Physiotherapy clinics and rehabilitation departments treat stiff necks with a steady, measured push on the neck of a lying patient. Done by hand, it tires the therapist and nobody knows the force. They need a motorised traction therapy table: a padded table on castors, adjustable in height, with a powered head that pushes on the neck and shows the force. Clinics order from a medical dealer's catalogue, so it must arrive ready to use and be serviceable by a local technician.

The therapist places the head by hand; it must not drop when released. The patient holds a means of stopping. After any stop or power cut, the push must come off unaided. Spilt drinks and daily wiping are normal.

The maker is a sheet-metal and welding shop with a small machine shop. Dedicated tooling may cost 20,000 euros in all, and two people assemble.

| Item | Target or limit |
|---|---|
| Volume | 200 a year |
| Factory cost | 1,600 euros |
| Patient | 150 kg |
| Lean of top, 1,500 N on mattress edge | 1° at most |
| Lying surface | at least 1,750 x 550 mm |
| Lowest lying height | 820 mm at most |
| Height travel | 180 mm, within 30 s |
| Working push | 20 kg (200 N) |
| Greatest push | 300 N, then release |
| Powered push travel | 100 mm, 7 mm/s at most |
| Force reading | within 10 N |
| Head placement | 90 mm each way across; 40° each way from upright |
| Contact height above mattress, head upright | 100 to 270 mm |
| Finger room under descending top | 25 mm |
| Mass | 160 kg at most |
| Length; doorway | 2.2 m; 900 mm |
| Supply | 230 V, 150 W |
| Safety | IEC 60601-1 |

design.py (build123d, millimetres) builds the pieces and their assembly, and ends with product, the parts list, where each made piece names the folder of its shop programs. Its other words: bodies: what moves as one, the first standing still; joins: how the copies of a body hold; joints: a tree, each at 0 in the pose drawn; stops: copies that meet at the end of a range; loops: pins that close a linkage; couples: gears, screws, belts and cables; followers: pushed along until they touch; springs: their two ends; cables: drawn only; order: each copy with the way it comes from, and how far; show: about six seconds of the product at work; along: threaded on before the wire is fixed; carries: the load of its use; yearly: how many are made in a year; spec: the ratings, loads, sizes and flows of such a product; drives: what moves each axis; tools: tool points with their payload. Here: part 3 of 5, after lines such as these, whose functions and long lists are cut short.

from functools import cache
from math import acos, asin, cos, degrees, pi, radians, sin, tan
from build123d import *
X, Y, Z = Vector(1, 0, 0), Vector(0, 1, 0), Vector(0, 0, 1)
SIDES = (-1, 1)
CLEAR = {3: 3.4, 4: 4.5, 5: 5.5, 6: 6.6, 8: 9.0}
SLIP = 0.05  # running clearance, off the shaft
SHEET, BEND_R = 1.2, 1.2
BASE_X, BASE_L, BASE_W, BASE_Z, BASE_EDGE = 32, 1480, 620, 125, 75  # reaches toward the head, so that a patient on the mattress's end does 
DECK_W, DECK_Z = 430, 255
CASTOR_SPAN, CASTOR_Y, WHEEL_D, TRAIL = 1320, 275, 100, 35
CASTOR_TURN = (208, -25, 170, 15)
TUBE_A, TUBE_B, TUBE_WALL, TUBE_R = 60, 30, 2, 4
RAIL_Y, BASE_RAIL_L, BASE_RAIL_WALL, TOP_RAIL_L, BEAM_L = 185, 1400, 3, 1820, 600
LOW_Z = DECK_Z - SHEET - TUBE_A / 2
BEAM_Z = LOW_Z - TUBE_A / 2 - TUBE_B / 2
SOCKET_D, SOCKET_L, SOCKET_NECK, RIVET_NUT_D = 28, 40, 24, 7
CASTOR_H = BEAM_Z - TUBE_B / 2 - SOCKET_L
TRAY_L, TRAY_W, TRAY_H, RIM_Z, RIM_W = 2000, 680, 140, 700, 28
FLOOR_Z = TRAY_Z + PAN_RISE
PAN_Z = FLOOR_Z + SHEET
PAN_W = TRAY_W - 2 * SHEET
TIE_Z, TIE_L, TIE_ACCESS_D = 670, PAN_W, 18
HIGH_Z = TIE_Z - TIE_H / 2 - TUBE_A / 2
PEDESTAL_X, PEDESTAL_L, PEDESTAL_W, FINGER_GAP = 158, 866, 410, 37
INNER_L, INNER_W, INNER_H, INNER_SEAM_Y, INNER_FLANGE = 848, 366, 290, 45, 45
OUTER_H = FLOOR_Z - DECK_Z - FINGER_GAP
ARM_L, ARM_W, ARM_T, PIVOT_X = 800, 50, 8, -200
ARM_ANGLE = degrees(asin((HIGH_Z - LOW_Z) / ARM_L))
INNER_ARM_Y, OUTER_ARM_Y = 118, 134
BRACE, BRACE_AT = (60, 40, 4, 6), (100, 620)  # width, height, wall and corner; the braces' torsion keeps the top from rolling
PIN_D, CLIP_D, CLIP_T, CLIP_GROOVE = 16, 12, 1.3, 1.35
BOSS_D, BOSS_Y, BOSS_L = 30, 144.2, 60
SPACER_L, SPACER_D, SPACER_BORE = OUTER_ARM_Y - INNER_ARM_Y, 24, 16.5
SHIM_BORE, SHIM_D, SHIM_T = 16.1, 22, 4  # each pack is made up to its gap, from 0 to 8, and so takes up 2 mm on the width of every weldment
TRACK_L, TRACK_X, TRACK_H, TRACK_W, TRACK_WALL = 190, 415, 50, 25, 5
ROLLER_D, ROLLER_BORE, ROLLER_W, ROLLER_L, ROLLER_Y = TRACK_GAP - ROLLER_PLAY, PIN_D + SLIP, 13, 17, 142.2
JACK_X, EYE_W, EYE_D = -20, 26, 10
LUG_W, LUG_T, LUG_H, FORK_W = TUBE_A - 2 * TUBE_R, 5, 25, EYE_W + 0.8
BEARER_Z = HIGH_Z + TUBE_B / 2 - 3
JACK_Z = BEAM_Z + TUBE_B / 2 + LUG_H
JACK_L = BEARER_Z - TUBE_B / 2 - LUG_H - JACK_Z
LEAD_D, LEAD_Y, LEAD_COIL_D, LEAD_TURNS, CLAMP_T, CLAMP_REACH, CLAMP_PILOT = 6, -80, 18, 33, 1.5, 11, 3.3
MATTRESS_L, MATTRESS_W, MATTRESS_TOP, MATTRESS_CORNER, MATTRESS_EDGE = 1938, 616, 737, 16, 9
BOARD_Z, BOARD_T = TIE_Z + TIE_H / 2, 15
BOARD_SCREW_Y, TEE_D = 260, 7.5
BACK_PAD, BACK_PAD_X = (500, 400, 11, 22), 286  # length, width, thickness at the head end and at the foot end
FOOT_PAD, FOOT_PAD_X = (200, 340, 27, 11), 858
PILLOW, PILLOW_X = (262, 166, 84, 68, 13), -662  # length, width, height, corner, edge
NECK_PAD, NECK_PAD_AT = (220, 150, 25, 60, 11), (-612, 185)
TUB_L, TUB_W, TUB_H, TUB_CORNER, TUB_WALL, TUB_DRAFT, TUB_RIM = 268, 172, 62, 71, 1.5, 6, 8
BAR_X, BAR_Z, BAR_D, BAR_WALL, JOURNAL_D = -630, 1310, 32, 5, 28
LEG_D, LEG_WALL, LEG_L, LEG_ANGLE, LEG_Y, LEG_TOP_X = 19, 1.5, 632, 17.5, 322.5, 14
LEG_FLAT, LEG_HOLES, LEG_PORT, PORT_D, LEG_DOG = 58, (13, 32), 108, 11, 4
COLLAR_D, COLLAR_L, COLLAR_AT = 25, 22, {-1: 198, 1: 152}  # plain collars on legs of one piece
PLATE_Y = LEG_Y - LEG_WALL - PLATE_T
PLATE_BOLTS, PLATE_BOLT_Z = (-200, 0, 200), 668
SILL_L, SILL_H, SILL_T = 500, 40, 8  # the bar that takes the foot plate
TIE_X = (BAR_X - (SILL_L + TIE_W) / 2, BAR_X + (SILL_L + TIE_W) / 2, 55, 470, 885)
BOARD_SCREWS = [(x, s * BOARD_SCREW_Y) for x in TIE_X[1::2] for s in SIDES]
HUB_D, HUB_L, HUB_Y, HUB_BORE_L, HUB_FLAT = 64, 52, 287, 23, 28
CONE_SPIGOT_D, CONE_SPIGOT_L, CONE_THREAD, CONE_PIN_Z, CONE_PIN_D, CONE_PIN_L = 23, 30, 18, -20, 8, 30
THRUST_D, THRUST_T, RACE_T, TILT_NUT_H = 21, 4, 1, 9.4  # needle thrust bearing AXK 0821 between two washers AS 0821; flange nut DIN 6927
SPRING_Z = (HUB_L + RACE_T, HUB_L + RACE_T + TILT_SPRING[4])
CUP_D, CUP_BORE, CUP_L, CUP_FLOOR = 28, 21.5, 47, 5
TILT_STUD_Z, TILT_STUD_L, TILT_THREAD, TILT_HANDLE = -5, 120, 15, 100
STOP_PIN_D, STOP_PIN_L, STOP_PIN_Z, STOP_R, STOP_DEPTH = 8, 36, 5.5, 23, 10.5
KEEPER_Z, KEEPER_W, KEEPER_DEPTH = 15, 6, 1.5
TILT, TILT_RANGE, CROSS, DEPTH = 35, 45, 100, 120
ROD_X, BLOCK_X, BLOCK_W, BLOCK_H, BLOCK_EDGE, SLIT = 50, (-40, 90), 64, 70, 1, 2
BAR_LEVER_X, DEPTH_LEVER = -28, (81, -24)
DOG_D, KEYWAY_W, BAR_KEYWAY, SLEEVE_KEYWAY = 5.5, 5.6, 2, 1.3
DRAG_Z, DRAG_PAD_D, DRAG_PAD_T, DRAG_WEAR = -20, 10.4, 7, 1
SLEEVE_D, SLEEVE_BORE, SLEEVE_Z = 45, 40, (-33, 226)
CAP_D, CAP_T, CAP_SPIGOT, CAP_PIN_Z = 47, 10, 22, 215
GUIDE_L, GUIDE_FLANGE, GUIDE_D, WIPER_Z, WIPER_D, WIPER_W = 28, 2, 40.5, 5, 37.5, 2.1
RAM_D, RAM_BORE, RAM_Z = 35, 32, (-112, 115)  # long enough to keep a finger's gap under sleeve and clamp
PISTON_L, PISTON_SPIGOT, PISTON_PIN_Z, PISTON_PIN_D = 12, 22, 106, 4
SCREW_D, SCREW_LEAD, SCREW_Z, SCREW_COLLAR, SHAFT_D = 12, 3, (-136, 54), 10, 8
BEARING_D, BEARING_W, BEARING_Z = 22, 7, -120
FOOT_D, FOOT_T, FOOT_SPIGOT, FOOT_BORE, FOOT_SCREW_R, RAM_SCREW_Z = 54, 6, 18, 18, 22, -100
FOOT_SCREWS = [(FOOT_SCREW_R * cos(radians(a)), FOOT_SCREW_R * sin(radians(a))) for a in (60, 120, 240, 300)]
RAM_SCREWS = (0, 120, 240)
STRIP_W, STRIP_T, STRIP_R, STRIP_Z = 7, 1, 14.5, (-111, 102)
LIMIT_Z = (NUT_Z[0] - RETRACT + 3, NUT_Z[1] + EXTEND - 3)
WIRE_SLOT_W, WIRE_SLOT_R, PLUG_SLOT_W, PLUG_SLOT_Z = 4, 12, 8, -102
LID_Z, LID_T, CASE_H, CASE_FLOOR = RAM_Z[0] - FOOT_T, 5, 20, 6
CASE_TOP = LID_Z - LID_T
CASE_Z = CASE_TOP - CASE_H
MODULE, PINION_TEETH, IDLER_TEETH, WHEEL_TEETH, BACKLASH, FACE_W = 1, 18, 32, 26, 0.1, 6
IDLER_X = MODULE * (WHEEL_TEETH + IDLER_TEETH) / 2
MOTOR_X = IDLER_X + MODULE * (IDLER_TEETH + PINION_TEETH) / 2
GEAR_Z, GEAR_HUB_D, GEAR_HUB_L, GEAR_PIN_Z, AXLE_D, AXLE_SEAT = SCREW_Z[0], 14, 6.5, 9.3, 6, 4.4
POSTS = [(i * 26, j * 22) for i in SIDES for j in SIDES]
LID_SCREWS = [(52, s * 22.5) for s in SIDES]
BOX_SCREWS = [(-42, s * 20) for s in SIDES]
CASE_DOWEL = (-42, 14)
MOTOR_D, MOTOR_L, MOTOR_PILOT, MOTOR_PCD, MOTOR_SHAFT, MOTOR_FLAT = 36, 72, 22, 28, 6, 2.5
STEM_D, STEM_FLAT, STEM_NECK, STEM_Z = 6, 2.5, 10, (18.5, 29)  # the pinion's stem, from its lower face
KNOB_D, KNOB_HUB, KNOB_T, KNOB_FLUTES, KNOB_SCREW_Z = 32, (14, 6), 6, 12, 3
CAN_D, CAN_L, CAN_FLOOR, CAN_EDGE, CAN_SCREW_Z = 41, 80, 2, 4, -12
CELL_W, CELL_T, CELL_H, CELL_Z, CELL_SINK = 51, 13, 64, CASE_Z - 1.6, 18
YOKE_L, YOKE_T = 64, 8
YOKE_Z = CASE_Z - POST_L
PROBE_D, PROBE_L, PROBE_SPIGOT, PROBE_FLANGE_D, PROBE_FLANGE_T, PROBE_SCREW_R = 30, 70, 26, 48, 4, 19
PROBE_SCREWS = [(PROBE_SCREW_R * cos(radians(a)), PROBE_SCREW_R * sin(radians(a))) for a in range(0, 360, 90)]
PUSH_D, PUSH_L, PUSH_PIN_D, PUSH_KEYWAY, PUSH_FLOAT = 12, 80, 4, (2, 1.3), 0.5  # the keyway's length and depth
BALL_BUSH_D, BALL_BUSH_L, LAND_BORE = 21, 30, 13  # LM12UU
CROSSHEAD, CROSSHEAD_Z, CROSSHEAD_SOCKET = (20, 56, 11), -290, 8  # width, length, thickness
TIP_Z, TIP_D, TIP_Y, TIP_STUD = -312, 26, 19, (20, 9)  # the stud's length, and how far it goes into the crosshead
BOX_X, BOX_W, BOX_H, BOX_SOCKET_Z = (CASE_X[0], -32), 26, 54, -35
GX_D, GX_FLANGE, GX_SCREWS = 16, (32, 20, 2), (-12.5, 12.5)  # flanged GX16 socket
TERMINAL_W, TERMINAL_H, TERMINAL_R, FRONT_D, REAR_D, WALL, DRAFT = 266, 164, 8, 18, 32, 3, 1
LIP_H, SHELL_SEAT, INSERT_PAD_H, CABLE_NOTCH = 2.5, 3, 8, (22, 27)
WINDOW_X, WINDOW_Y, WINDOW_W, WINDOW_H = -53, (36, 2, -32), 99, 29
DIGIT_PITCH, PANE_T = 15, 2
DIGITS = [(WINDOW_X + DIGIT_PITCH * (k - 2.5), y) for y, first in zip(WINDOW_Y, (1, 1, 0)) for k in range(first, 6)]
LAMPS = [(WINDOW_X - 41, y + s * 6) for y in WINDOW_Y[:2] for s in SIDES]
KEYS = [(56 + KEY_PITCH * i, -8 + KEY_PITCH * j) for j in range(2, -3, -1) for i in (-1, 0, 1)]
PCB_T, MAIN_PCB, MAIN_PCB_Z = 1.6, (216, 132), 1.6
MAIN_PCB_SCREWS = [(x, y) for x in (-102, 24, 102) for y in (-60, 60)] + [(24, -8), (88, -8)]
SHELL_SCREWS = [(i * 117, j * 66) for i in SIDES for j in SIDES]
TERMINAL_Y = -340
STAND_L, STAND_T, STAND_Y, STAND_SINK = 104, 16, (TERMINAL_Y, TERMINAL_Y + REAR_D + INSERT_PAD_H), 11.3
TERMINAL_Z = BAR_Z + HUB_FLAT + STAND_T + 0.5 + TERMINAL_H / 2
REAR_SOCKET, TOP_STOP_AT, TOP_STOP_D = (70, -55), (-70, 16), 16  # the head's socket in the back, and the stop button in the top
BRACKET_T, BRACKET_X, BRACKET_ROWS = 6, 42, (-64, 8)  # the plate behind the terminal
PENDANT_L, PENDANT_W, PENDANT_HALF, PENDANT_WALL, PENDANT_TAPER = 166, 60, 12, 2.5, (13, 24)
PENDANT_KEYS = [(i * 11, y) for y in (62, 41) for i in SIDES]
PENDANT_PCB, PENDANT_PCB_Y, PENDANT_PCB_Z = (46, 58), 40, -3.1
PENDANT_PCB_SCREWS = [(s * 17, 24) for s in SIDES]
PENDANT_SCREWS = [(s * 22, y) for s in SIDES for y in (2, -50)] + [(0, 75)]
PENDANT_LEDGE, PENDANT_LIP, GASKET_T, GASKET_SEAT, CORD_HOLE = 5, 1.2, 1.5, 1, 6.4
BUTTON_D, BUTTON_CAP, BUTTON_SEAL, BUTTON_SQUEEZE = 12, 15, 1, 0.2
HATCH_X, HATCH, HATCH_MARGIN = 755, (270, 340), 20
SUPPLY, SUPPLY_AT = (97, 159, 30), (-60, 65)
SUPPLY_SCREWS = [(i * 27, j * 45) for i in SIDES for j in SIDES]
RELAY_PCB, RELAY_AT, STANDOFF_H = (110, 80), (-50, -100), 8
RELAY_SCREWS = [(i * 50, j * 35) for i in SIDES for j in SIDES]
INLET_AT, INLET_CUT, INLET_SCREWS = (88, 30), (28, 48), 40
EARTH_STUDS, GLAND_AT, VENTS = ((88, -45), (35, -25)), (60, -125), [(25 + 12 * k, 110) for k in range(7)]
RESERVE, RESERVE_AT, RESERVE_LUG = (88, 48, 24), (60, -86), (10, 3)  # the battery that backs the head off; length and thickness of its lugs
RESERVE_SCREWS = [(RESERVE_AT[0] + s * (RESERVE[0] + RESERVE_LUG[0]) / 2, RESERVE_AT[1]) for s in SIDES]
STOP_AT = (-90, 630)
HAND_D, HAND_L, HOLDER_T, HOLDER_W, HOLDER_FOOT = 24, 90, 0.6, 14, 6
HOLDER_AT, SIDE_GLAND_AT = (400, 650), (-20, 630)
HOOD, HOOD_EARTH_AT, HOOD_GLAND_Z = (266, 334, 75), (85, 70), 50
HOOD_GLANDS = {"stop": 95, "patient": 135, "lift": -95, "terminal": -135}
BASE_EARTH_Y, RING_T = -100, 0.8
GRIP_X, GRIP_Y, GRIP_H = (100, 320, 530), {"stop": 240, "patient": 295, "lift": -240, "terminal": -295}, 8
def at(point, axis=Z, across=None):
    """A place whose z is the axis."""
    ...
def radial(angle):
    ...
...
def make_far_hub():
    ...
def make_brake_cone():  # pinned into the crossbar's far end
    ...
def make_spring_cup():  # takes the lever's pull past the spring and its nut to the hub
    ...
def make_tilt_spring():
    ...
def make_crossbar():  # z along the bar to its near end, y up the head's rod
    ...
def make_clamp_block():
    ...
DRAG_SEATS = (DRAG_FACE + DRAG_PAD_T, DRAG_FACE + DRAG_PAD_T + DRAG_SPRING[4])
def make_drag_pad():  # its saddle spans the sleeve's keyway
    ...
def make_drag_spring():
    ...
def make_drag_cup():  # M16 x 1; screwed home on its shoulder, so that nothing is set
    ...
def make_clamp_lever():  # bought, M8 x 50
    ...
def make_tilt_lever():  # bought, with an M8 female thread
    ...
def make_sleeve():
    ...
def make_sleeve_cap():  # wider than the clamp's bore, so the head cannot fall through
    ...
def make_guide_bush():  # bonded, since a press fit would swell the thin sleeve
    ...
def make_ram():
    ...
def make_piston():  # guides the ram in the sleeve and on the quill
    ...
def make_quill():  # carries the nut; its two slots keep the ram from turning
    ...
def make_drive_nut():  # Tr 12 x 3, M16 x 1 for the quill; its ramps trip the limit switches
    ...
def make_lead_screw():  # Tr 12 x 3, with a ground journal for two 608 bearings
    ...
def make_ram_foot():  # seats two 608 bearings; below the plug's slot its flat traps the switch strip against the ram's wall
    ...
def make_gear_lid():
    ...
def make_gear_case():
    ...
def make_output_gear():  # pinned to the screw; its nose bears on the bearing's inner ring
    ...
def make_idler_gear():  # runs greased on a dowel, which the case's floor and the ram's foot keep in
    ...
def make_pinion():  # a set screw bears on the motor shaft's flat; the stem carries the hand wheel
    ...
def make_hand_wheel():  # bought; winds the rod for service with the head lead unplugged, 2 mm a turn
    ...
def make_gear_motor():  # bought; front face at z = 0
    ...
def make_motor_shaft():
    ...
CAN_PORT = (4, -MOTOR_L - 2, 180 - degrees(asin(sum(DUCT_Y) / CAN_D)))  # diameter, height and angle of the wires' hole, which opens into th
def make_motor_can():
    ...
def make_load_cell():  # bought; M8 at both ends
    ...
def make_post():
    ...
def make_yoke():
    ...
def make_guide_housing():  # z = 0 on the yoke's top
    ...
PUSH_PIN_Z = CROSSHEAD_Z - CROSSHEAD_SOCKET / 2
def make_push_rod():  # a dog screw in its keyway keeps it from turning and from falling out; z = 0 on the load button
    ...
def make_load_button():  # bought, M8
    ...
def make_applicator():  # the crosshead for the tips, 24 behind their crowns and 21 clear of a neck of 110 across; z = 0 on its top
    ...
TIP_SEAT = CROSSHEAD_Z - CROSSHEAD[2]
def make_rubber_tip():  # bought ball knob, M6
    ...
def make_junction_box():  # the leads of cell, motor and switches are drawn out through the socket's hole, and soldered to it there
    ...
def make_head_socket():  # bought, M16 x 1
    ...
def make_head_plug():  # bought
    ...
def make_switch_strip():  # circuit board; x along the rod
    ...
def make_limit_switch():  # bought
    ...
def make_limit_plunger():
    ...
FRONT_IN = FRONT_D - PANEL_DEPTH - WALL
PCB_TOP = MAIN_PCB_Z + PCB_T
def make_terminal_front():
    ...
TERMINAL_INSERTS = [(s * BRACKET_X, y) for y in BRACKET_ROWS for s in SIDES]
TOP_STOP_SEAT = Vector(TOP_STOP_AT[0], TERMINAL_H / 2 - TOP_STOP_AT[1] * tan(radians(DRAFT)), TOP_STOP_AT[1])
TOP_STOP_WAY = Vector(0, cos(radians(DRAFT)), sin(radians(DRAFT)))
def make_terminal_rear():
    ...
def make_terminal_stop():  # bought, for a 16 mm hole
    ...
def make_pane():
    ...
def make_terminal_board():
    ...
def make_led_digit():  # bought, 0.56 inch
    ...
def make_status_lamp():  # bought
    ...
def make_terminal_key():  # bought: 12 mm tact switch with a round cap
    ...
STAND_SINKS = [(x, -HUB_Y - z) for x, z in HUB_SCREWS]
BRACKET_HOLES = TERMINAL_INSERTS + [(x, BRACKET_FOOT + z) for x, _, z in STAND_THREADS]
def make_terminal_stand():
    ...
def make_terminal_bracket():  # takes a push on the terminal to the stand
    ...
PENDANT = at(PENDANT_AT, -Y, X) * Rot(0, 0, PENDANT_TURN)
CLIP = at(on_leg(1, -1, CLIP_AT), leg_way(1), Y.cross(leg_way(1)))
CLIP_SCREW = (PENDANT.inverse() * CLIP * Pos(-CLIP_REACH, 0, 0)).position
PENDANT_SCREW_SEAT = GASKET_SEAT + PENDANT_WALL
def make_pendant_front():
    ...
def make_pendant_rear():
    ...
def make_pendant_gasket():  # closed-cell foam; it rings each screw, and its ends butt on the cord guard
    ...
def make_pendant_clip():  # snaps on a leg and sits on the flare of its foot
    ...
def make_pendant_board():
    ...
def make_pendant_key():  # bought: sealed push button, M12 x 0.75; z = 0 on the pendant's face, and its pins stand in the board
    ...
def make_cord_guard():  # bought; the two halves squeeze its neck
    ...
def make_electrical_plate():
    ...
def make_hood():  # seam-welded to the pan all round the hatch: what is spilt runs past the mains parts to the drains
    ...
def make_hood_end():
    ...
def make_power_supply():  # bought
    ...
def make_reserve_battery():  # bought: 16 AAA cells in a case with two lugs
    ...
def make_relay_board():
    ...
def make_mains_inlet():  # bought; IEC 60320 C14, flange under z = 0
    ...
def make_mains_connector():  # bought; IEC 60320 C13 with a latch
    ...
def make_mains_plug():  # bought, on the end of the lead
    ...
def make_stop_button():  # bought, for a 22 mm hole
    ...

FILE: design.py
def make_patient_switch():  # bought: a grip with a thumb button at +z and a bend guard for its cord at -z
    r, end = HAND_D / 2, HAND_L / 2
    with BuildPart() as switch:
        revolve(outline([(0, -end - 20), (3.5, -end - 20), (5, -end), (r, -end, 5), (r, end, 2), (8, end), (8, end + 6, 3), (0, end + 6)], Plane.XZ), Axis.Z)
    return switch.part


def make_switch_holder():  # bought spring clip; z = 0 on the wall, and the grip lies along x
    inner = HAND_D / 2 - 0.03
    with BuildPart() as holder:
        with BuildSketch(Plane.YZ):
            for more, mode in ((HOLDER_T, Mode.ADD), (0, Mode.SUBTRACT)):
                with Locations((0, HOLDER_FOOT + HAND_D / 2)):
                    Circle(inner + more, mode=mode)
                with Locations((0, HOLDER_T - more)):
                    Rectangle(10 + 2 * more, HAND_D / 2, align=(Align.CENTER, Align.MIN), mode=mode)
            with Locations((0, HOLDER_FOOT + 0.75 * HAND_D)):
                Rectangle(2 * HAND_D, HAND_D, align=(Align.CENTER, Align.MIN), mode=Mode.SUBTRACT)
        extrude(amount=HOLDER_W / 2, both=True)
        bore(CLEAR[4], (0, 0, 0), Z, HOLDER_T)
    return holder.part


def make_cord_grip():  # bought; holds a lead on the tray's floor
    with BuildPart() as grip:
        extrude(rounded(20, 20, 2), 2)
        extrude(outline([(-4.5, 2), (4.5, 2), (4.5, GRIP_H + 4.5, 4), (-4.5, GRIP_H + 4.5, 4)], Plane.YZ), 4, both=True)
        bore(LEAD_D, (-4, 0, GRIP_H), X, 8)
    return grip.part


CLAMP_H = LEAD_D / 2 + CLAMP_T


def make_cable_clamp():  # bought P-clip; the cable runs along y
    with BuildPart() as clamp:
        rod(2 * CLAMP_H, (0, -5, CLAMP_H), Y, 10)
        slab((0, CLAMP_REACH + 5), both(10), (0, CLAMP_T))
        bore(LEAD_D, (0, -5, CLAMP_H), Y, 10)
        bore(CLEAR[4], (CLAMP_REACH, 0, 0), Z, CLAMP_T)
    return clamp.part


def make_ring_terminal():
    with BuildPart() as terminal:
        rod(9, (0, 0, 0), Z, RING_T)
        slab((0, 12), both(4), (0, RING_T))
        rod(4.4, (9, 0, 2.2), X, 9)
        bore(4.3, (0, 0, 0), Z, RING_T)
    return terminal.part


# ---------------------------------------------------------------- standard parts

def socket_screw(d, length, head):
    with BuildPart() as screw:
        revolve(outline([(0, -length), (d / 2 - min(0.12 * d, 0.6), -length), (d / 2, min(0.12 * d, 0.6) - length), *head], Plane.XZ), Axis.Z)
        top = head[-1][1]
        extrude(hexagon({3: 2, 4: 2.5, 5: 3, 6: 4, 8: 5}[d], top), -0.35 * d, mode=Mode.SUBTRACT)
    return screw.part


def make_cap_screw(d, length):  # ISO 4762
    r = {3: 5.5, 4: 7, 5: 8.5, 6: 10, 8: 13}[d] / 2
    return socket_screw(d, length, [(d / 2, 0), (r, 0), (r, d, d / 10), (0, d)])


def make_button_screw(d, length):  # ISO 7380
    r, h = {3: 5.7, 4: 7.6, 5: 9.5, 6: 10.5}[d] / 2, 0.55 * d
    return socket_screw(d, length, [(d / 2, 0), (r, 0), (r, 0.2 * h), (0.8 * r, 0.7 * h), (0.45 * r, h), (0, h)])


def make_flanged_screw(d, length):  # ISO 7380-2
    (flange, r), t, h = {5: (5.9, 4.4), 6: (6.8, 5)}[d], 0.2 * d, 0.55 * d
    return socket_screw(d, length, [(d / 2, 0), (flange, 0), (flange, t), (r, t), (0.8 * r, 0.8 * h), (0.55 * r, h), (0, h)])


def make_countersunk_screw(d, length):  # ISO 10642
    return socket_screw(d, length, [(d / 2, -0.62 * d), (1.12 * d, 0), (0, 0)])


def make_set_screw(d, length):  # ISO 4026
    return socket_screw(d, length, [(d / 2, 0), (0, 0)])


def make_dog_screw(d, dog, point):  # ISO 4028, M8 x 10 or M6 x 8
    length = d + 2
    with BuildPart() as screw:
        revolve(turned([(0, -length), (dog / 2, -length, 0.2), (dog / 2, point - length), (d / 2, point - length, 0.4), (d / 2, 0, 0.6), (0, 0)]), Axis.Z)
        extrude(hexagon(d / 2), -0.4 * d, mode=Mode.SUBTRACT)
    return screw.part


def make_tapping_screw(d, length):
    r, h = 0.95 * d, 0.83 * d
    with BuildPart() as screw:
        revolve(outline([(0, -length), (0.1 * d, -length), (d / 2, 0.8 * d - length), (d / 2, 0), (r, 0), (r, h, 0.4 * h), (0, h)], Plane.XZ), Axis.Z)
        for angle in (0, 90):
            with Locations(Rot(0, 0, angle)):
                notch(both(d), both(0.2 * d), (h / 2, h))
    return screw.part


def make_nut(d, flats, height):
    with BuildPart() as nut:
        extrude(hexagon(flats), height)
        bore(d, (0, 0, 0), Z, height)
    return nut.part


def make_hex_bolt():  # ISO 4017 M10 x 50
    with BuildPart() as bolt:
        revolve(turned([(0, -50), (5, -50, 0.6), (5, 0), (0, 0)]), Axis.Z)
        extrude(hexagon(16), 6.4)
    return bolt.part


def make_lock_nut(d, flats, body, height):  # ISO 10511
    with BuildPart() as nut:
        extrude(hexagon(flats), body)
        revolve(turned([(0, body), (0.47 * flats, body), (0.47 * flats, height, 0.07 * flats), (0, height)]), Axis.Z)
        bore(d, (0, 0, 0), Z, height)
    return nut.part


def make_flange_nut():  # DIN 6927 M8
    with BuildPart() as nut:
        extrude(hexagon(13), TILT_NUT_H)
        revolve(turned([(0, 0), (8.95, 0), (8.95, 1.2), (6.4, 2.4), (0, 2.4)]), Axis.Z)
        bore(8, (0, 0, 0), Z, TILT_NUT_H)
    return nut.part


def make_ring(inner, outer, height, edge=0):  # washer, standoff, insert or bearing ring
    with BuildPart() as ring:
        revolve(turned([(inner / 2, 0), (outer / 2, 0, edge), (outer / 2, height, edge), (inner / 2, height)]), Axis.Z)
    return ring.part


def make_insert():
    with BuildPart() as insert:
        rod(6, (0, 0, 0), -Z, 8)
        bore(5, (0, 0, 0), -Z, 8)
    return insert.part


def make_dowel(d, length):  # ISO 2338, stud or threaded rod
    with BuildPart() as dowel:
        revolve(turned([(0, 0), (d / 2, 0, d / 10), (d / 2, length, d / 10), (0, length)]), Axis.Z)
    return dowel.part


def make_spring_pin(d, length):  # ISO 8752, as it sits in its hole
    with BuildPart() as pin:
        revolve(turned([(0.3 * d, 0), (d / 2, 0, d / 10), (d / 2, length, d / 10), (0.3 * d, length)]), Axis.Z)
        notch((0, d), both(d / 10), (0, length))
    return pin.part


def make_threaded_rod(d, length):
    with BuildPart() as stud:
        rod(d, (0, 0, 0), -Z, length)
    return stud.part


def make_clip(groove, outer, thickness):  # DIN 6799
    with BuildPart() as clip:
        rod(outer, (0, 0, 0), Z, thickness)
        bore(groove, (0, 0, 0), Z, thickness)
        notch((0, outer), both(0.85 * groove), (0, thickness))
    return clip.part


def make_clinch_nut():
    with BuildPart() as nut:
        revolve(turned([(2, -0.9), (2.7, -0.9), (2.7, 0), (3.95, 0), (3.95, 2), (2, 2)]), Axis.Z)
    return nut.part


def make_rivet_nut():
    with BuildPart() as nut:
        revolve(turned([(2.5, 0), (RIVET_NUT_D / 2, 0), (RIVET_NUT_D / 2, -9), (2.5, -9)]), Axis.Z)
    return nut.part


def make_tee_nut():
    with BuildPart() as nut:
        revolve(turned([(3, -12), (TEE_D / 2, -12), (TEE_D / 2, 0), (9.5, 0), (9.5, 1.2), (3, 1.2)]), Axis.Z)
    return nut.part


def make_gland():
    with BuildPart() as gland:
        revolve(turned([(3.2, -8), (6, -8), (6, 5.5), (8.4, 5.5), (8.4, 22, 2.4), (3.2, 22)]), Axis.Z)
        extrude(hexagon(15), 3.5)
        bore(6.4, (0, 0, 0), Z, 3.5)
    return gland.part


def make_wiper():
    with BuildPart() as ring:
        Torus((RAM_D - 0.5 + 1.5) / 2, 0.75)
    return ring.part


# ---------------------------------------------------------------- places

HEAD = Pos(BAR_X, 0, BAR_Z) * Rot(0, TILT, 0)
ROD = HEAD * Pos(ROD_X, 0, 0)
U, W = Vector(cos(radians(TILT)), 0, -sin(radians(TILT))), Vector(sin(radians(TILT)), 0, cos(radians(TILT)))
NEAR_HUB, FAR_HUB = at((BAR_X, -HUB_Y, BAR_Z), -Y, X), at((BAR_X, HUB_Y, BAR_Z), Y, -X)
TERMINAL = at((BAR_X, TERMINAL_Y, TERMINAL_Z), -Y, X)
REAR = TERMINAL * Rot(0, 180, 0)
BRACKET = REAR * Pos(0, 0, REAR_D + INSERT_PAD_H)
STAND = Pos(BAR_X, 0, BAR_Z + HUB_FLAT)
PLATE = Pos(HATCH_X, 0, FLOOR_Z)
HOOD_AT = Pos(HATCH_X, 0, PAN_Z)
GLANDS = {"pendant": PLATE * at((*GLAND_AT, -SHEET), -Z), **{lead: HOOD_AT * at((-HOOD[0] / 2, y, HOOD_GLAND_Z), -X) for lead, y in HOOD_GLANDS.items()},
          "hand switch": at((SIDE_GLAND_AT[0], TRAY_W / 2, SIDE_GLAND_AT[1]), Y)}
HOLDER = at((HOLDER_AT[0], TRAY_W / 2, HOLDER_AT[1]), Y, X)
HAND_SWITCH = HOLDER * at((0, 0, HOLDER_FOOT + HAND_D / 2), X)
CLAMPS = [at((JACK_X + TUBE_A / 2, LEAD_Y, z), X, -Y) for z in (BEAM_Z, BEARER_Z)]
SOCKETS = [ROD * at((BOX_X[0], 0, CASE_Z + BOX_SOCKET_Z), -X, Z), REAR * at((*REAR_SOCKET, REAR_D), Z, Y)]
TOP_STOP = REAR * at(TOP_STOP_SEAT, TOP_STOP_WAY, X)
DRAG = ROD * at((0, 0, DRAG_Z), Y, Z)
KNOB = ROD * Pos(MOTOR_X, 0, GEAR_Z + STEM_Z[0])
RELAY = PLATE * Pos(*RELAY_AT, STANDOFF_H - SHEET)
STRIP = ROD * at((-STRIP_R - STRIP_T, 0, 0), X, Z)
CAN_WAY = ROD * at((MOTOR_X, 0, CASE_Z + CAN_PORT[1]), radial(CAN_PORT[2]), Z)
INNER_ARM = Pos(PIVOT_X, 0, LOW_Z) * Rot(0, -ARM_ANGLE, 0)
OUTER_ARM = Pos(PIVOT_X, 0, HIGH_Z) * Rot(0, ARM_ANGLE, 0)
# Shim packs, by frame, place along the arm and inner face
INSIDE_Y, BETWEEN_Y, OUTSIDE_Y = INNER_ARM_Y - ARM_T / 2 - SHIM_T - 0.2, (INNER_ARM_Y + OUTER_ARM_Y - SHIM_T) / 2, OUTER_ARM_Y + ARM_T / 2 + 0.1
SHIMS = [(INNER_ARM, 0, INSIDE_Y), (INNER_ARM, 0, BETWEEN_Y), (INNER_ARM, ARM_L / 2, BETWEEN_Y), (INNER_ARM, ARM_L / 2, OUTSIDE_Y), (INNER_ARM, ARM_L, OUTSIDE_Y),
         (OUTER_ARM, ARM_L, OUTSIDE_Y), (OUTER_ARM, 0, BOSS_Y - SHIM_T - 0.1), (OUTER_ARM, 0, INSIDE_Y)]
ACROSS = Rot(0, 0, 90)
CORNERS = [(e, s) for s in SIDES for e in SIDES]
CASTORS = [Pos(BASE_X + e * CASTOR_SPAN / 2, s * CASTOR_Y, CASTOR_H) * Rot(0, 0, turn) for (e, s), turn in zip(CORNERS, CASTOR_TURN)]
LEVELS = (LOW_Z, HIGH_Z)
EYES = (JACK_Z, JACK_Z + JACK_L)
STRAPS = [at((PEDESTAL_X + e * (length / 2 - SHEET), e * seam, z), -e * X, -e * Y)
          for length, seam, z in ((PEDESTAL_L, 0, DECK_Z + OUTER_H / 2), (INNER_L, INNER_SEAM_Y, FLOOR_Z - INNER_H / 2)) for e in SIDES]
PADS = {"Back pad": [Pos(BACK_PAD_X, 0, MATTRESS_TOP)], "Foot pad": [Pos(FOOT_PAD_X, 0, MATTRESS_TOP)], "Pillow": [Pos(PILLOW_X, 0, MATTRESS_TOP + TUB_WALL)],
        "Neck pad": [Pos(*NECK_PAD_AT, MATTRESS_TOP + k * NECK_PAD[2]) for k in (0, 1)]}
# Earth points, and the way that each ring on them points: the inlet's has a stud and nut to itself
EARTHS = [(PLATE * Pos(*EARTH_STUDS[0], 0), [90]), (PLATE * Pos(*EARTH_STUDS[1], 0), [90, 270, 180]),
          (HOOD_AT * at((*HOOD_EARTH_AT, HOOD[2] - SHEET), -Z, X), [270]), (Pos(JACK_X, BASE_EARTH_Y, BEAM_Z + TUBE_B / 2), [0])]
RINGS = [seat * Pos(0, 0, k * RING_T) * Rot(0, 0, turn) for seat, turns in EARTHS for k, turn in enumerate(turns)]
PLUG_AT = (885, -45, 18)


def leg_place(e, s, along=0):
    """y points to the table's middle."""
    return at(on_leg(e, s, along), leg_way(e), (-s * Y).cross(leg_way(e)))


def point(place, x=0, y=0, z=0):
    return (place * Pos(x, y, z)).position


if __name__ == "__main__":
    base_rail, castor_beam, castor_socket, base_end = make_base_rail(), make_castor_beam(), make_castor_socket(), make_base_end()

    stem, castor_body, pedal, wheel, tyre = make_castor_stem(), make_castor_body(), make_castor_pedal(), make_castor_wheel(), make_castor_tyre()
    inner_shell, outer_shell, strap, track, boss, lug = make_inner_shell(), make_outer_shell(), make_seam_strap(), make_track(), make_pivot_boss(), make_lug()
    arm, inner_brace, outer_brace, bush, spacer, roller = make_scissor_arm(), make_inner_brace(), make_outer_brace(), make_flanged_bush(), make_spacer(), make_roller()
    pivot_pin, roller_shaft, shaft_clip, eye_bolt, eye_nut = make_pivot_pin(), make_roller_shaft(), make_clip(CLIP_D, 23, CLIP_T), make_hex_bolt(), make_lock_nut(10, 16, 8.4, 11.4)
    top_rail, tie, sill, foot_plate, plain_leg, collar = make_top_rail(), make_tie(), make_sill(), make_foot_plate(), make_leg(), make_leg_collar()
    neck_cover, neck_foam, neck_lining = make_neck_pad_cover(), make_neck_pad_foam(), make_neck_pad_lining()
    lever, dog, post, tip, limit, plunger = make_clamp_lever(), make_dog_screw(8, DOG_D, 2), make_post(), make_rubber_tip(), make_limit_switch(), make_limit_plunger()
    digit, lamp, key, pendant_key = make_led_digit(), make_status_lamp(), make_terminal_key(), make_pendant_key()
    key_nut = make_nut(BUTTON_D, 14, 2)
    cap_screw, button, flanged, sunk, grub, tapping = map(cache, (make_cap_screw, make_button_screw, make_flanged_screw, make_countersunk_screw, make_set_screw, make_tapping_screw))
    ring, clinch, tee_nut, insert, terminal = cache(make_ring), make_clinch_nut(), make_tee_nut(), make_insert(), make_ring_terminal()
    rivet_nut, inlet_nut, earth_stud, earth_nut = make_rivet_nut(), make_lock_nut(3, 5.5, 2.4, 4), make_dowel(4, 12), make_nut(4, 7, 3.8)
    hub_dog, arm_face = make_dog_screw(6, LEG_DOG, 1.5), ARM_T / 2
    hood_end, gland, gland_nut, grip, clamp = make_hood_end(), make_gland(), make_nut(12, 17, 4), make_cord_grip(), make_cable_clamp()
    socket, plug, tip_stud = make_head_socket(), make_head_plug(), make_threaded_rod(6, TIP_STUD[0])

    assembly = Compound(children=[
        *[Pos(BASE_X, s * RAIL_Y, LOW_Z) * base_rail for s in SIDES],  # Base rail
        *[Pos(BASE_X + e * CASTOR_SPAN / 2, 0, BEAM_Z) * ACROSS * castor_beam for e in SIDES],  # Castor beam
        Pos(JACK_X, 0, BEAM_Z) * ACROSS * make_base_bearer(),  # Base bearer-1
        *[Pos(c.position) * castor_socket for c in CASTORS],  # Castor socket
        *[c * stem for c in CASTORS],  # Castor stem
        *[c * castor_body for c in CASTORS],  # Castor body
        *[c * pedal for c in CASTORS],  # Castor pedal
        *[c * at((TRAIL, 0, WHEEL_Z), Y) * wheel for c in CASTORS],  # Castor wheel
        *[c * at((TRAIL, s * ((FIN_W + TYRE_W) / 2 + 0.2), WHEEL_Z), Y) * tyre for c in CASTORS for s in SIDES],  # Castor tyre
        Pos(BASE_X, 0, 0) * make_base_cover(),  # Base cover-1
        *[at((BASE_X + e * BASE_L / 2, 0, 0), -e * X, -e * Y) * base_end for e in SIDES],  # Base end
        *[Pos(PEDESTAL_X, 0, DECK_Z) * Rot(0, 0, turn) * outer_shell for turn in (0, 180)],  # Outer shell
        *[Pos(PEDESTAL_X, 0, FLOOR_Z) * Rot(0, 0, turn) * Rot(0, 180, 0) * inner_shell for turn in (0, 180)],  # Inner shell
        *[place * strap for place in STRAPS],  # Seam strap
        *[place * at((x, y, -SHEET), -Z) * button(4, 5) for place in STRAPS for x, y in STRAP_SCREWS],  # Seam screw
        *[Pos(x, s * RAIL_Y, DECK_Z - SHEET) * rivet_nut for x in DECK_SCREWS for s in SIDES],  # Rivet nut
        *[Pos(x, s * RAIL_Y, DECK_Z + SHEET) * flanged(5, 10) for x in DECK_SCREWS for s in SIDES],  # Deck screw

        *[at((TRACK_X, s * (RAIL_Y - TUBE_B / 2), z), -s * Y, X) * track for z in LEVELS for s in SIDES],  # Track
        *[at((PIVOT_X, s * BOSS_Y, z), s * Y) * boss for z in LEVELS for s in SIDES],  # Pivot boss
        *[at((JACK_X, s * (FORK_W + LUG_T) / 2, z - up * LUG_H), -up * Y, X) * lug for z, up in zip(EYES, (1, -1)) for s in SIDES],  # Lug
        *[frame * at((0, s * y, 0), Y, X) * arm for frame, y in ((INNER_ARM, INNER_ARM_Y), (OUTER_ARM, OUTER_ARM_Y)) for s in SIDES],  # Scissor arm
        *[INNER_ARM * Pos(x, 0, 0) * ACROSS * inner_brace for x in BRACE_AT],  # Inner brace
        *[OUTER_ARM * Pos(x, 0, 0) * ACROSS * outer_brace for x in BRACE_AT],  # Outer brace
        *[frame * at((x, s * (y + way * arm_face), 0), way * s * Y) * bush for frame, y, x, way in (
            (INNER_ARM, INNER_ARM_Y, 0, 1), (INNER_ARM, INNER_ARM_Y, ARM_L / 2, 1), (OUTER_ARM, OUTER_ARM_Y, 0, 1), (OUTER_ARM, OUTER_ARM_Y, ARM_L / 2, -1)) for s in SIDES],  # Flanged bush
        *[frame * at((x, s * y, 0), s * Y) * spacer for frame, x, y in (
            (INNER_ARM, 0, BOSS_Y - SPACER_L - 0.1), (INNER_ARM, ARM_L, INNER_ARM_Y + arm_face + 0.1), (OUTER_ARM, 0, INNER_ARM_Y - arm_face - 0.1)) for s in SIDES],  # Spacer
        *[frame * at((x, s * y, 0), s * Y) * ring(SHIM_BORE, SHIM_D, SHIM_T) for frame, x, y in SHIMS for s in SIDES],  # Shim pack
        *[at((PIVOT_X, s * (BOSS_Y + BOSS_L), z), s * Y) * pivot_pin for z in LEVELS for s in SIDES],  # Pivot pin
        INNER_ARM * at((ARM_L / 2, 0, 0), Y) * make_centre_shaft(),  # Centre shaft-1
        *[frame * at((ARM_L, 0, 0), Y) * roller_shaft for frame in (INNER_ARM, OUTER_ARM)],  # Roller shaft
        *[frame * at((ARM_L, s * ROLLER_Y, 0), s * Y) * roller for frame in (INNER_ARM, OUTER_ARM) for s in SIDES],  # Roller
        *[at((PIVOT_X, s * (BOSS_Y + BOSS_L - PIVOT_GRIP), z), -s * Y, X) * shaft_clip for z in LEVELS for s in SIDES],  # Shaft clip
        *[frame * at((x, s * y, 0), s * Y, -X) * shaft_clip for frame, x, y in (
            (INNER_ARM, ARM_L / 2, CENTRE_GRIP), (INNER_ARM, ARM_L, ROLLER_GRIP), (OUTER_ARM, ARM_L, ROLLER_GRIP)) for s in SIDES],  # Shaft clip
        Pos(JACK_X, 0, JACK_Z) * make_lift_actuator(),  # Lift actuator-1
        Pos(JACK_X, 0, JACK_Z) * make_lift_rod(),  # Lift rod-1
        *[at((JACK_X, -FORK_W / 2 - LUG_T, z), -Y, X) * eye_bolt for z in EYES],  # Eye bolt
        *[at((JACK_X, FORK_W / 2 + LUG_T, z), Y, X) * eye_nut for z in EYES],  # Eye nut
        *[place * clamp for place in CLAMPS],  # Cable clamp
        *[place * Pos(CLAMP_REACH, 0, CLAMP_T) * tapping(4.2, 9.5) for place in CLAMPS],  # Clamp screw

        *[Pos(0, s * RAIL_Y, HIGH_Z) * top_rail for s in SIDES],  # Top rail
        Pos(JACK_X, 0, BEARER_Z) * ACROSS * make_top_bearer(),  # Top bearer-1
        *[Pos(x, 0, TIE_Z) * ACROSS * tie for x in TIE_X],  # Tie
        *[Pos(BAR_X, s * (PLATE_Y - SILL_T / 2), 0) * sill for s in SIDES],  # Sill
        Pos(0, 0, 0) * make_tray_pan(),  # Tray pan-1
        Pos(0, 0, 0) * make_near_side(),  # Near side-1
        Pos(0, 0, 0) * make_far_side(),  # Far side-1
        HOOD_AT * make_hood(),  # Hood-1
        *[HOOD_AT * at((0, s * HOOD[1] / 2, 0), -s * Y, s * X) * hood_end for s in SIDES],  # Hood end
        *[Pos(x, y, PAN_Z) * clinch for x, y in PAN_NUTS],  # Clinch nut
        *[at((x, y, FLOOR_Z - SHEET), -Z) * button(4, 6) for x, y in PAN_NUTS],  # Pan screw

        Pos(0, 0, BOARD_Z) * make_mattress_board(),  # Mattress board-1
        Pos(0, 0, BOARD_Z + BOARD_T) * make_mattress_foam(),  # Mattress foam-1
        Pos(0, 0, BOARD_Z) * make_mattress_cover(),  # Mattress cover-1
        *[Pos(x, y, BOARD_Z + BOARD_T) * tee_nut for x, y in BOARD_SCREWS],  # Tee nut
        *[at((x, y, BOARD_Z - TUBE_WALL), -Z) * flanged(6, 16) for x, y in BOARD_SCREWS],  # Mattress screw
        PADS["Back pad"][0] * make_back_pad_cover(),  # Back pad cover-1
        PADS["Back pad"][0] * make_back_pad_foam(),  # Back pad foam-1
        PADS["Back pad"][0] * make_back_pad_lining(),  # Back pad lining-1
        PADS["Foot pad"][0] * make_foot_pad_cover(),  # Foot pad cover-1
        PADS["Foot pad"][0] * make_foot_pad_foam(),  # Foot pad foam-1
        PADS["Foot pad"][0] * make_foot_pad_lining(),  # Foot pad lining-1
        Pos(PILLOW_X, 0, MATTRESS_TOP) * make_pillow_tub(),  # Pillow tub-1
        PADS["Pillow"][0] * make_pillow_cover(),  # Pillow cover-1
        PADS["Pillow"][0] * make_pillow_foam(),  # Pillow foam-1
        PADS["Pillow"][0] * make_pillow_lining(),  # Pillow lining-1
        *[place * neck_cover for place in PADS["Neck pad"]],  # Neck pad cover
        *[place * neck_foam for place in PADS["Neck pad"]],  # Neck pad foam
        *[place * neck_lining for place in PADS["Neck pad"]],  # Neck pad lining

        *[at((BAR_X, s * PLATE_Y, 0), s * Y, -s * X) * foot_plate for s in SIDES],  # Foot plate
        *[at((BAR_X + x, s * (PLATE_Y - SILL_T), PLATE_BOLT_Z), -s * Y) * cap_screw(6, 14) for s in SIDES for x in PLATE_BOLTS],  # Plate screw
        *[leg_place(e, s) * plain_leg for e, s in CORNERS if (e, s) != (1, -1)],  # Leg
        leg_place(1, -1) * make_cable_leg(),  # Cable leg-1
        leg_place(1, -1, LEG_PORT) * make_leg_grommet(),  # Leg grommet-1
        *[leg_place(e, s) * at((0, -LEG_WALL, z), -Y) * button(5, 8) for e, s in CORNERS for z in LEG_HOLES],  # Leg screw
        *[leg_place(e, s, COLLAR_AT[e]) * collar for e, s in CORNERS],  # Leg collar
        *[leg_place(e, s, COLLAR_AT[e]) * at((0, LEG_D / 2 + 3, 0), Y) * grub(3, 3) for e, s in CORNERS],  # Short set screw
        NEAR_HUB * make_near_hub(),  # Near hub-1
        FAR_HUB * make_far_hub(),  # Far hub-1
        *[place * at(p + way * (LEG_D / 2 + 6.5), way) * hub_dog for place, way in ((NEAR_HUB, -Z), (FAR_HUB, Z)) for p in HUB_SETS],  # Socket screw
        FAR_HUB * Pos(0, 0, TILT_STUD_Z) * make_dowel(8, TILT_STUD_L),  # Tilt stud-1
        FAR_HUB * Pos(0, 0, HUB_L) * ring(8.2, THRUST_D, RACE_T),  # Spring washer-1
        FAR_HUB * Pos(0, 0, SPRING_Z[0]) * make_tilt_spring(),  # Tilt spring-1
        FAR_HUB * Pos(0, 0, SPRING_Z[1]) * make_flange_nut(),  # Tilt nut-1
        FAR_HUB * Pos(0, 0, HUB_L) * make_spring_cup(),  # Spring cup-1
        FAR_HUB * Pos(0, 0, HUB_L + CUP_L) * ring(8.2, THRUST_D, THRUST_T),  # Thrust bearing-1
        FAR_HUB * at((0, 0, HUB_L + CUP_L + THRUST_T), Z, -radial(TILT)) * make_tilt_lever(),  # Tilt lever-1
        HEAD * at((0, 0, 0), -Y, X) * make_crossbar(),  # Crossbar-1
        HEAD * at((0, HUB_Y, 0), Y, -X) * make_brake_cone(),  # Brake cone-1
        HEAD * Pos(0, HUB_Y + CONE_PIN_Z, -CONE_PIN_L / 2) * make_dowel(CONE_PIN_D, CONE_PIN_L),  # Cone pin-1
        HEAD * Pos(0, -HUB_Y - STOP_PIN_Z, 0.5 - JOURNAL_D / 2) * make_dowel(STOP_PIN_D, STOP_PIN_L),  # Stop pin-1
        HEAD * make_clamp_block(),  # Clamp block-1
        HEAD * Pos(BAR_LEVER_X, 0, BLOCK_H / 2) * Rot(0, 0, -28) * lever,  # Clamp lever-1
        HEAD * at((DEPTH_LEVER[0], BLOCK_W / 2, DEPTH_LEVER[1]), Y, Z - X * 0.6) * lever,  # Clamp lever-2
        HEAD * at((0, 0, BAR_KEYWAY - BAR_D / 2 - 10.2), -Z) * dog,  # Dog screw-1
        ROD * at((0, SLEEVE_D / 2 - SLEEVE_KEYWAY + 10.1, 0), Y) * dog,  # Dog screw-2
        NEAR_HUB * at((0, KEEPER_DEPTH - JOURNAL_D / 2 - 10.2, KEEPER_Z), -Y) * dog,  # Keeper screw-1
        ROD * at((0, (SLIP - SLEEVE_D) / 2 - 6, 0), -Y) * grub(6, 6),  # Drag screw-1
        DRAG * make_drag_pad(),  # Drag pad-1
        DRAG * Pos(0, 0, DRAG_SEATS[0]) * make_drag_spring(),  # Drag spring-1
        DRAG * make_drag_cup(),  # Drag cup-1

        ROD * make_sleeve(),  # Sleeve-1
        ROD * make_sleeve_cap(),  # Sleeve cap-1
        ROD * at((0, -SLEEVE_D / 2, CAP_PIN_Z), Y) * make_spring_pin(5, SLEEVE_D),  # Cap pin-1
        ROD * Pos(0, 0, SLEEVE_Z[0] - GUIDE_FLANGE) * make_guide_bush(),  # Guide bush-1
        ROD * Pos(0, 0, SLEEVE_Z[0] - GUIDE_FLANGE + WIPER_Z + WIPER_W / 2) * make_wiper(),  # Wiper-1
        ROD * make_quill(),  # Quill-1
        ROD * make_drive_nut(),  # Drive nut-1
        ROD * make_ram(),  # Ram-1
        ROD * make_piston(),  # Piston-1
        ROD * at((-RAM_D / 2, 0, PISTON_PIN_Z), X) * make_dowel(PISTON_PIN_D, RAM_D),  # Piston pin-1
        STRIP * make_switch_strip(),  # Switch strip-1
        *[STRIP * Pos(z, 0, STRIP_T) * limit for z in LIMIT_Z],  # Limit switch
        *[STRIP * Pos(z, 0, STRIP_T) * plunger for z in LIMIT_Z],  # Limit plunger
        ROD * make_ram_foot(),  # Ram foot-1
        *[ROD * at(radial(a) * (RAM_D - SLIP) / 2 + Z * RAM_SCREW_Z, radial(a)) * button(4, 8) for a in RAM_SCREWS],  # Ram screw
        *[ROD * Pos(0, 0, BEARING_Z + k * BEARING_W) * ring(12.6, BEARING_D, BEARING_W, 0.3) for k in (0, 1)],  # Bearing outer ring
        *[ROD * Pos(0, 0, BEARING_Z + k * BEARING_W) * ring(SHAFT_D, 12.5, BEARING_W) for k in (0, 1)],  # Bearing inner ring
        ROD * make_lead_screw(),  # Lead screw-1
        ROD * Pos(0, 0, GEAR_Z) * make_output_gear(),  # Output gear-1
        ROD * at((0, -GEAR_HUB_D / 2, GEAR_Z + GEAR_PIN_Z), Y) * make_spring_pin(3, GEAR_HUB_D),  # Gear pin-1
        ROD * Pos(IDLER_X, 0, GEAR_Z) * Rot(0, 0, 180 / IDLER_TEETH) * make_idler_gear(),  # Idler gear-1
        ROD * Pos(IDLER_X, 0, CASE_Z + CASE_FLOOR - AXLE_SEAT) * make_dowel(AXLE_D, 22),  # Idler axle-1
        ROD * Pos(MOTOR_X, 0, GEAR_Z) * make_pinion(),  # Pinion-1
        ROD * at((MOTOR_X + MOTOR_FLAT + 4, 0, GEAR_Z + GEAR_PIN_Z), X) * grub(3, 4),  # Pinion screw-1
        KNOB * make_hand_wheel(),  # Hand wheel-1
        KNOB * at((STEM_FLAT + 4, 0, KNOB_SCREW_Z), X) * grub(3, 4),  # Pinion screw-2
        ROD * make_gear_lid(),  # Gear lid-1
        ROD * make_gear_case(),  # Gear case-1
        ROD * Pos(*CASE_DOWEL, CASE_TOP - 7.5) * make_dowel(4, 12),  # Case dowel-1
        *[ROD * Pos(x, y, RAM_Z[0]) * cap_screw(4, 20) for x, y in FOOT_SCREWS],  # Foot screw
        *[ROD * Pos(x, y, LID_Z) * cap_screw(4, 35) for x, y in POSTS],  # Post screw
        *[ROD * Pos(x, y, LID_Z) * button(4, 12) for x, y in LID_SCREWS],  # Lid screw
        ROD * Pos(MOTOR_X, 0, CASE_Z) * make_gear_motor(),  # Gear motor-1
        ROD * Pos(MOTOR_X, 0, CASE_Z) * make_motor_shaft(),  # Motor shaft-1
        *[ROD * Pos(MOTOR_X, s * MOTOR_PCD / 2, CASE_Z + CASE_FLOOR) * cap_screw(3, 10) for s in SIDES],  # Motor screw
        ROD * Pos(MOTOR_X, 0, CASE_Z) * make_motor_can(),  # Motor can-1
        CAN_WAY * Pos(0, 0, MOTOR_D / 2) * ring(3, CAN_PORT[0], (CAN_D - MOTOR_D) / 2),  # Grommet-1
        ROD * at((MOTOR_X, MOTOR_D / 2 + 3, CASE_Z + CAN_SCREW_Z), Y) * grub(3, 3),  # Short set screw-5
        ROD * Pos(0, 0, CASE_Z + CASE_FLOOR) * sunk(8, 16),  # Cell screw-1
        ROD * Pos(0, 0, CELL_Z) * ring(8.4, 16, 1.6),  # Cell washer-1
        ROD * Pos(0, 0, CELL_Z) * make_load_cell(),  # Load cell-1
        ROD * Pos(0, 0, CELL_Z - CELL_H) * make_load_button(),  # Load button-1
        *[ROD * Pos(x, y, CASE_Z) * post for x, y in POSTS],  # Post
        ROD * Pos(0, 0, YOKE_Z) * make_yoke(),  # Yoke-1
        *[ROD * at((x, y, YOKE_Z - YOKE_T), -Z) * button(4, 16) for x, y in POSTS],  # Yoke screw
        ROD * Pos(0, 0, YOKE_Z) * make_guide_housing(),  # Guide housing-1
        *[ROD * at((x, y, YOKE_Z - YOKE_T - PROBE_FLANGE_T), -Z) * button(4, 10) for x, y in PROBE_SCREWS],  # Guide screw
        *[ROD * Pos(0, 0, YOKE_Z - z) * ring(PUSH_D, BALL_BUSH_D, BALL_BUSH_L, 0.5) for z in (BALL_BUSH_L, PROBE_L)],  # Ball bush
        ROD * Pos(0, 0, YOKE_Z) * make_push_rod(),  # Push rod-1
        ROD * at((0, PUSH_D / 2 - PUSH_KEYWAY[1] + 8.2, YOKE_Z - PROBE_L / 2), Y) * hub_dog,  # Push rod screw-1
        ROD * Pos(0, 0, CROSSHEAD_Z) * make_applicator(),  # Applicator-1
        ROD * at((-CROSSHEAD[0] / 2, 0, PUSH_PIN_Z), X) * make_spring_pin(PUSH_PIN_D, CROSSHEAD[0]),  # Applicator pin-1
        *[ROD * Pos(0, s * TIP_Y, TIP_SEAT + TIP_STUD[1]) * tip_stud for s in SIDES],  # Tip stud
        *[ROD * at((0, s * TIP_Y, TIP_SEAT), -Z) * tip for s in SIDES],  # Rubber tip
        ROD * Pos(0, 0, CASE_Z) * make_junction_box(),  # Junction box-1
        *[ROD * at((x, y, CASE_Z - 3), -Z) * button(4, 10) for x, y in BOX_SCREWS],  # Box screw
        *[place * socket for place in SOCKETS],  # Head socket
        *[place * Pos(x, 0, GX_FLANGE[2]) * tapping(2.9, 9.5) for place in SOCKETS for x in GX_SCREWS],  # Flange screw
        *[place * plug for place in SOCKETS],  # Head plug

        STAND * make_terminal_stand(),  # Terminal stand-1
        *[STAND * Pos(x, y, STAND_T) * sunk(5, 25) for x, y in STAND_SINKS],  # Stand screw
        BRACKET * make_terminal_bracket(),  # Terminal bracket-1
        *[BRACKET * Pos(x, y, BRACKET_T) * button(5, 12) for x, y in BRACKET_HOLES],  # Terminal screw
        *[BRACKET * Pos(x, y, 0) * insert for x, y in TERMINAL_INSERTS],  # Insert
        REAR * make_terminal_rear(),  # Terminal rear-1
        TOP_STOP * make_terminal_stop(),  # Terminal stop-1
        TOP_STOP * at((0, 0, -WALL), -Z) * make_ring(TOP_STOP_D, 21, 4),  # Terminal stop nut-1
        TERMINAL * make_terminal_front(),  # Terminal front-1
        TERMINAL * Pos(WINDOW_X, WINDOW_Y[1], FRONT_IN - PANE_T) * make_pane(),  # Pane-1
        TERMINAL * Pos(0, 0, MAIN_PCB_Z) * make_terminal_board(),  # Terminal board-1
        *[TERMINAL * Pos(x, y, PCB_TOP) * digit for x, y in DIGITS],  # LED digit
        *[TERMINAL * Pos(x, y, PCB_TOP) * lamp for x, y in LAMPS],  # Status lamp
        *[TERMINAL * Pos(x, y, PCB_TOP) * key for x, y in KEYS],  # Terminal key
        *[TERMINAL * at((x, y, MAIN_PCB_Z), -Z) * tapping(2.9, 9.5) for x, y in MAIN_PCB_SCREWS],  # Board screw
        *[TERMINAL * at((x, y, -SHELL_SEAT), -Z) * tapping(4.2, 13) for x, y in SHELL_SCREWS],  # Shell screw

        PENDANT * make_pendant_front(),  # Pendant front-1
        PENDANT * make_pendant_rear(),  # Pendant rear-1
        PENDANT * Pos(0, PENDANT_PCB_Y, PENDANT_PCB_Z) * make_pendant_board(),  # Pendant board-1
        PENDANT * Pos(0, 0, -GASKET_SEAT) * make_pendant_gasket(),  # Pendant gasket-1
        *[PENDANT * Pos(x, y, PENDANT_HALF) * pendant_key for x, y in PENDANT_KEYS],  # Pendant key
        *[PENDANT * Pos(x, y, PENDANT_HALF - BUTTON_SQUEEZE) * ring(BUTTON_D, BUTTON_CAP, BUTTON_SEAL) for x, y in PENDANT_KEYS],  # Key seal
        *[PENDANT * at((x, y, PENDANT_HALF - PENDANT_WALL), -Z) * key_nut for x, y in PENDANT_KEYS],  # Key nut
        *[PENDANT * at((x, y, PENDANT_PCB_Z), -Z) * tapping(2.9, 9.5) for x, y in PENDANT_PCB_SCREWS],  # Pendant screw

        *[PENDANT * at((x, y, -PENDANT_SCREW_SEAT), -Z) * tapping(2.9, 9.5) for x, y in PENDANT_SCREWS],  # Pendant screw
        PENDANT * Pos(CLIP_SCREW.X, CLIP_SCREW.Y, PENDANT_WALL - PENDANT_HALF) * tapping(2.9, 9.5),  # Pendant screw-8
        CLIP * make_pendant_clip(),  # Pendant clip-1
        PENDANT * at((0, -PENDANT_L / 2, 0), -Y) * make_cord_guard(),  # Cord guard-1

        PLATE * make_electrical_plate(),  # Electrical plate-1
        PLATE * Pos(*SUPPLY_AT, 0) * make_power_supply(),  # Power supply-1
        *[PLATE * at((SUPPLY_AT[0] + x, SUPPLY_AT[1] + y, -SHEET), -Z) * button(3, 6) for x, y in SUPPLY_SCREWS],  # Supply screw
        *[RELAY * Pos(x, y, -STANDOFF_H) * ring(3, 4.2, STANDOFF_H) for x, y in RELAY_SCREWS],  # Standoff
        RELAY * make_relay_board(),  # Relay board-1
        *[RELAY * Pos(x, y, PCB_T) * button(3, 6) for x, y in RELAY_SCREWS],  # Relay screw
        PLATE * Pos(*RESERVE_AT, 0) * make_reserve_battery(),  # Reserve battery-1
        *[PLATE * at((x, y, -SHEET), -Z) * button(3, 10) for x, y in RESERVE_SCREWS],  # Battery screw
        *[PLATE * Pos(x, y, RESERVE_LUG[1]) * inlet_nut for x, y in RESERVE_SCREWS],  # Battery nut
        PLATE * Pos(*INLET_AT, -SHEET) * make_mains_inlet(),  # Mains inlet-1
        *[PLATE * at((INLET_AT[0] + s * INLET_SCREWS / 2, INLET_AT[1], -SHEET - 3), -Z) * button(3, 10) for s in SIDES],  # Inlet screw
        *[PLATE * Pos(INLET_AT[0] + s * INLET_SCREWS / 2, INLET_AT[1], 0) * inlet_nut for s in SIDES],  # Inlet nut
        PLATE * Pos(INLET_AT[0], INLET_AT[1] - 11.75, -SHEET) * make_mains_connector(),  # Mains connector-1
        at(PLUG_AT, X - Y * 0.3) * make_mains_plug(),  # Mains plug-1
        *[seat * Pos(0, 0, -SHEET) * earth_stud for seat, _ in EARTHS[:3]],  # Earth stud
        EARTHS[3][0] * Pos(0, 0, -TUBE_WALL) * earth_stud,  # Base stud-1
        *[place * terminal for place in RINGS],  # Ring terminal
        *[seat * Pos(0, 0, len(turns) * RING_T) * earth_nut for seat, turns in EARTHS],  # Earth nut
        *[place * gland for place in GLANDS.values()],  # Cord gland
        *[place * at((0, 0, -SHEET), -Z) * gland_nut for place in GLANDS.values()],  # Gland nut
        *[Pos(x, y, PAN_Z) * grip for y in GRIP_Y.values() for x in GRIP_X],  # Cord grip
        at((STOP_AT[0], TRAY_W / 2, STOP_AT[1]), Y) * make_stop_button(),  # Stop button-1
        at((STOP_AT[0], PAN_W / 2, STOP_AT[1]), -Y) * make_ring(22, 30, 7),  # Stop button nut-1
        HOLDER * at((0, 0, -SHEET), -Z) * clinch,  # Clinch nut-11
        HOLDER * make_switch_holder(),  # Switch holder-1
        HOLDER * Pos(0, 0, HOLDER_T) * button(4, 6),  # Holder screw-1
        HAND_SWITCH * make_patient_switch(),  # Patient switch-1
    ])


# ---------------------------------------------------------------- the product

def n(name, first=1, last=None):
    """Copies of a piece, from first to last."""
    return [f"{name}-{k}" for k in range(first, (last or first) + 1)]


def one(*names):
    return [f"{name}-1" for name in names]


def made(material, finish, *names, **more):
    return {name: {"folder": name.lower().replace(" ", "_"), "material": material, "finish": finish, **more} for name in names}


def bought(what, *names, **more):
    return {name: {"bought": what, **more} for name in names}


def thread(male, d, pitch, start, end):
    return {"male": male, "d": d, "pitch": pitch, "from": list(start), "to": list(end)}


def joined(how, firsts, seconds):
    """Each of the firsts to each of the seconds."""
    return [[a, b, how] for a in firsts for b in seconds]


def paired(how, firsts, seconds):
    return [[a, b, how] for a, b in zip(firsts, seconds)]


def put(copies, way=Z, travel=60, **more):
    return {"put": copies, "from": list(way), "travel": travel, **more}


def each(copies, ways, travel=60):
    return [put([copy], way, travel) for copy, way in zip(copies, ways)]


def group(name, first, *steps):
    return {"group": name, "steps": [{"put": first}, *steps]}


def hinge(name, on, moves, place, axis, **more):
    return {"name": name, "type": "hinge", "on": on, "moves": moves, "at": list(place), "axis": list(axis), **more}


def slide(name, on, moves, place, axis, span, **more):
    return {**hinge(name, on, moves, place, axis, **more), "type": "slide", "range": list(span)}


def cable(d, finish, *runs):
    """A cable through runs of (body, points); a point may bring its direction."""
    stops = [(body, *(p if isinstance(p, list) else (p, None))) for body, points in runs for p in points]
    points = [Vector(p) for _, p, _ in stops]
    legs = [(b - a).normalized() for a, b in zip(points, points[1:])]
    ways = [Vector(way or a + b).normalized() for (_, _, way), a, b in zip(stops, legs[:1] + legs, legs + legs[-1:])]
    return {"d": d, "finish": finish, "through": [[body, [round(v, 2) for v in p], [round(v, 3) for v in way]] for (body, _, _), p, way in zip(stops, points, ways)]}


def coil(d, laps, *through):
    """The turns of a coiled cord about a line."""
    line, count = Edge.make_spline([Vector(p) for p in through]), 4 * laps
    turns = []
    for k in range(count + 1):
        along, angle = line.tangent_at(k / count), k * pi / 2
        up = along.cross(Y).normalized()
        out = up * cos(angle) + along.cross(up) * sin(angle)
        turns.append([line.position_at(k / count) + out * d / 2, along.cross(out) * (pi * d) + along * (line.length / laps)])
    return turns


PAINT, VINYL, BRIGHT, DARK, BLUE = "#b4b6aa paint", "#4f6bd2 plastic", "stainless steel", "#34353d plastic", "#4a48b4 anodised aluminium"
STEEL, ALUMINIUM, STAINLESS = "mild steel S235", "aluminium 6061-T6", "stainless steel 304"
CASTOR = "twin-wheel medical castor 100 mm, 100 kg, M12 stem, pedal brake"
JACK = "linear bed actuator 24 V 4 A, 6000 N, stroke 180 mm, 8 mm/s, self-locking worm and lead screw, with limit switches"
MOTOR = "planetary gear motor 36 mm, 24 V 20 W, 19:1, 158 rpm, 0.6 Nm"
LIMIT = "subminiature limit switch, normally closed, 30 V 0.5 A"

# Sockets on the boards, in each board's own coordinates
RELAY_PORTS = {"supply": (-32, 29), "stop": (-12, 29), "lift": (10, 29), "patient": (32, 29), "terminal": (-36, -8), "pendant": (42, -8), "reserve": (30, -31)}
TERMINAL_PORTS = {"table": (43, -56), "head": (-22, -57), "stop": (88, 40)}
PENDANT_PORT, STRIP_PORT = (0, -21), PLUG_SLOT_Z + 5
relay_port = lambda name, up=0, x=0: point(RELAY, RELAY_PORTS[name][0] + x, RELAY_PORTS[name][1], PCB_T + up)
supply_port = lambda k, up=0: point(PLATE, SUPPLY_AT[0] + 9.5 * k, SUPPLY_AT[1] - SUPPLY[1] / 2 + 8, 19 + up)
inlet_tab = lambda k, up=0: point(PLATE, INLET_AT[0] + 8 * k, INLET_AT[1] - 12, 40 - SHEET + up)
on_plate = lambda *stops: [[point(PLATE, *p), way] for p, way in stops]
in_terminal = lambda *stops: [[point(TERMINAL, *p), way] for p, way in stops]
in_head = lambda x, y, z: point(ROD, x, y, z)
ring_mouth = lambda k, way=1: [point(RINGS[k - 1], 18, 0, 2.2), (point(RINGS[k - 1], 1) - point(RINGS[k - 1])) * way]
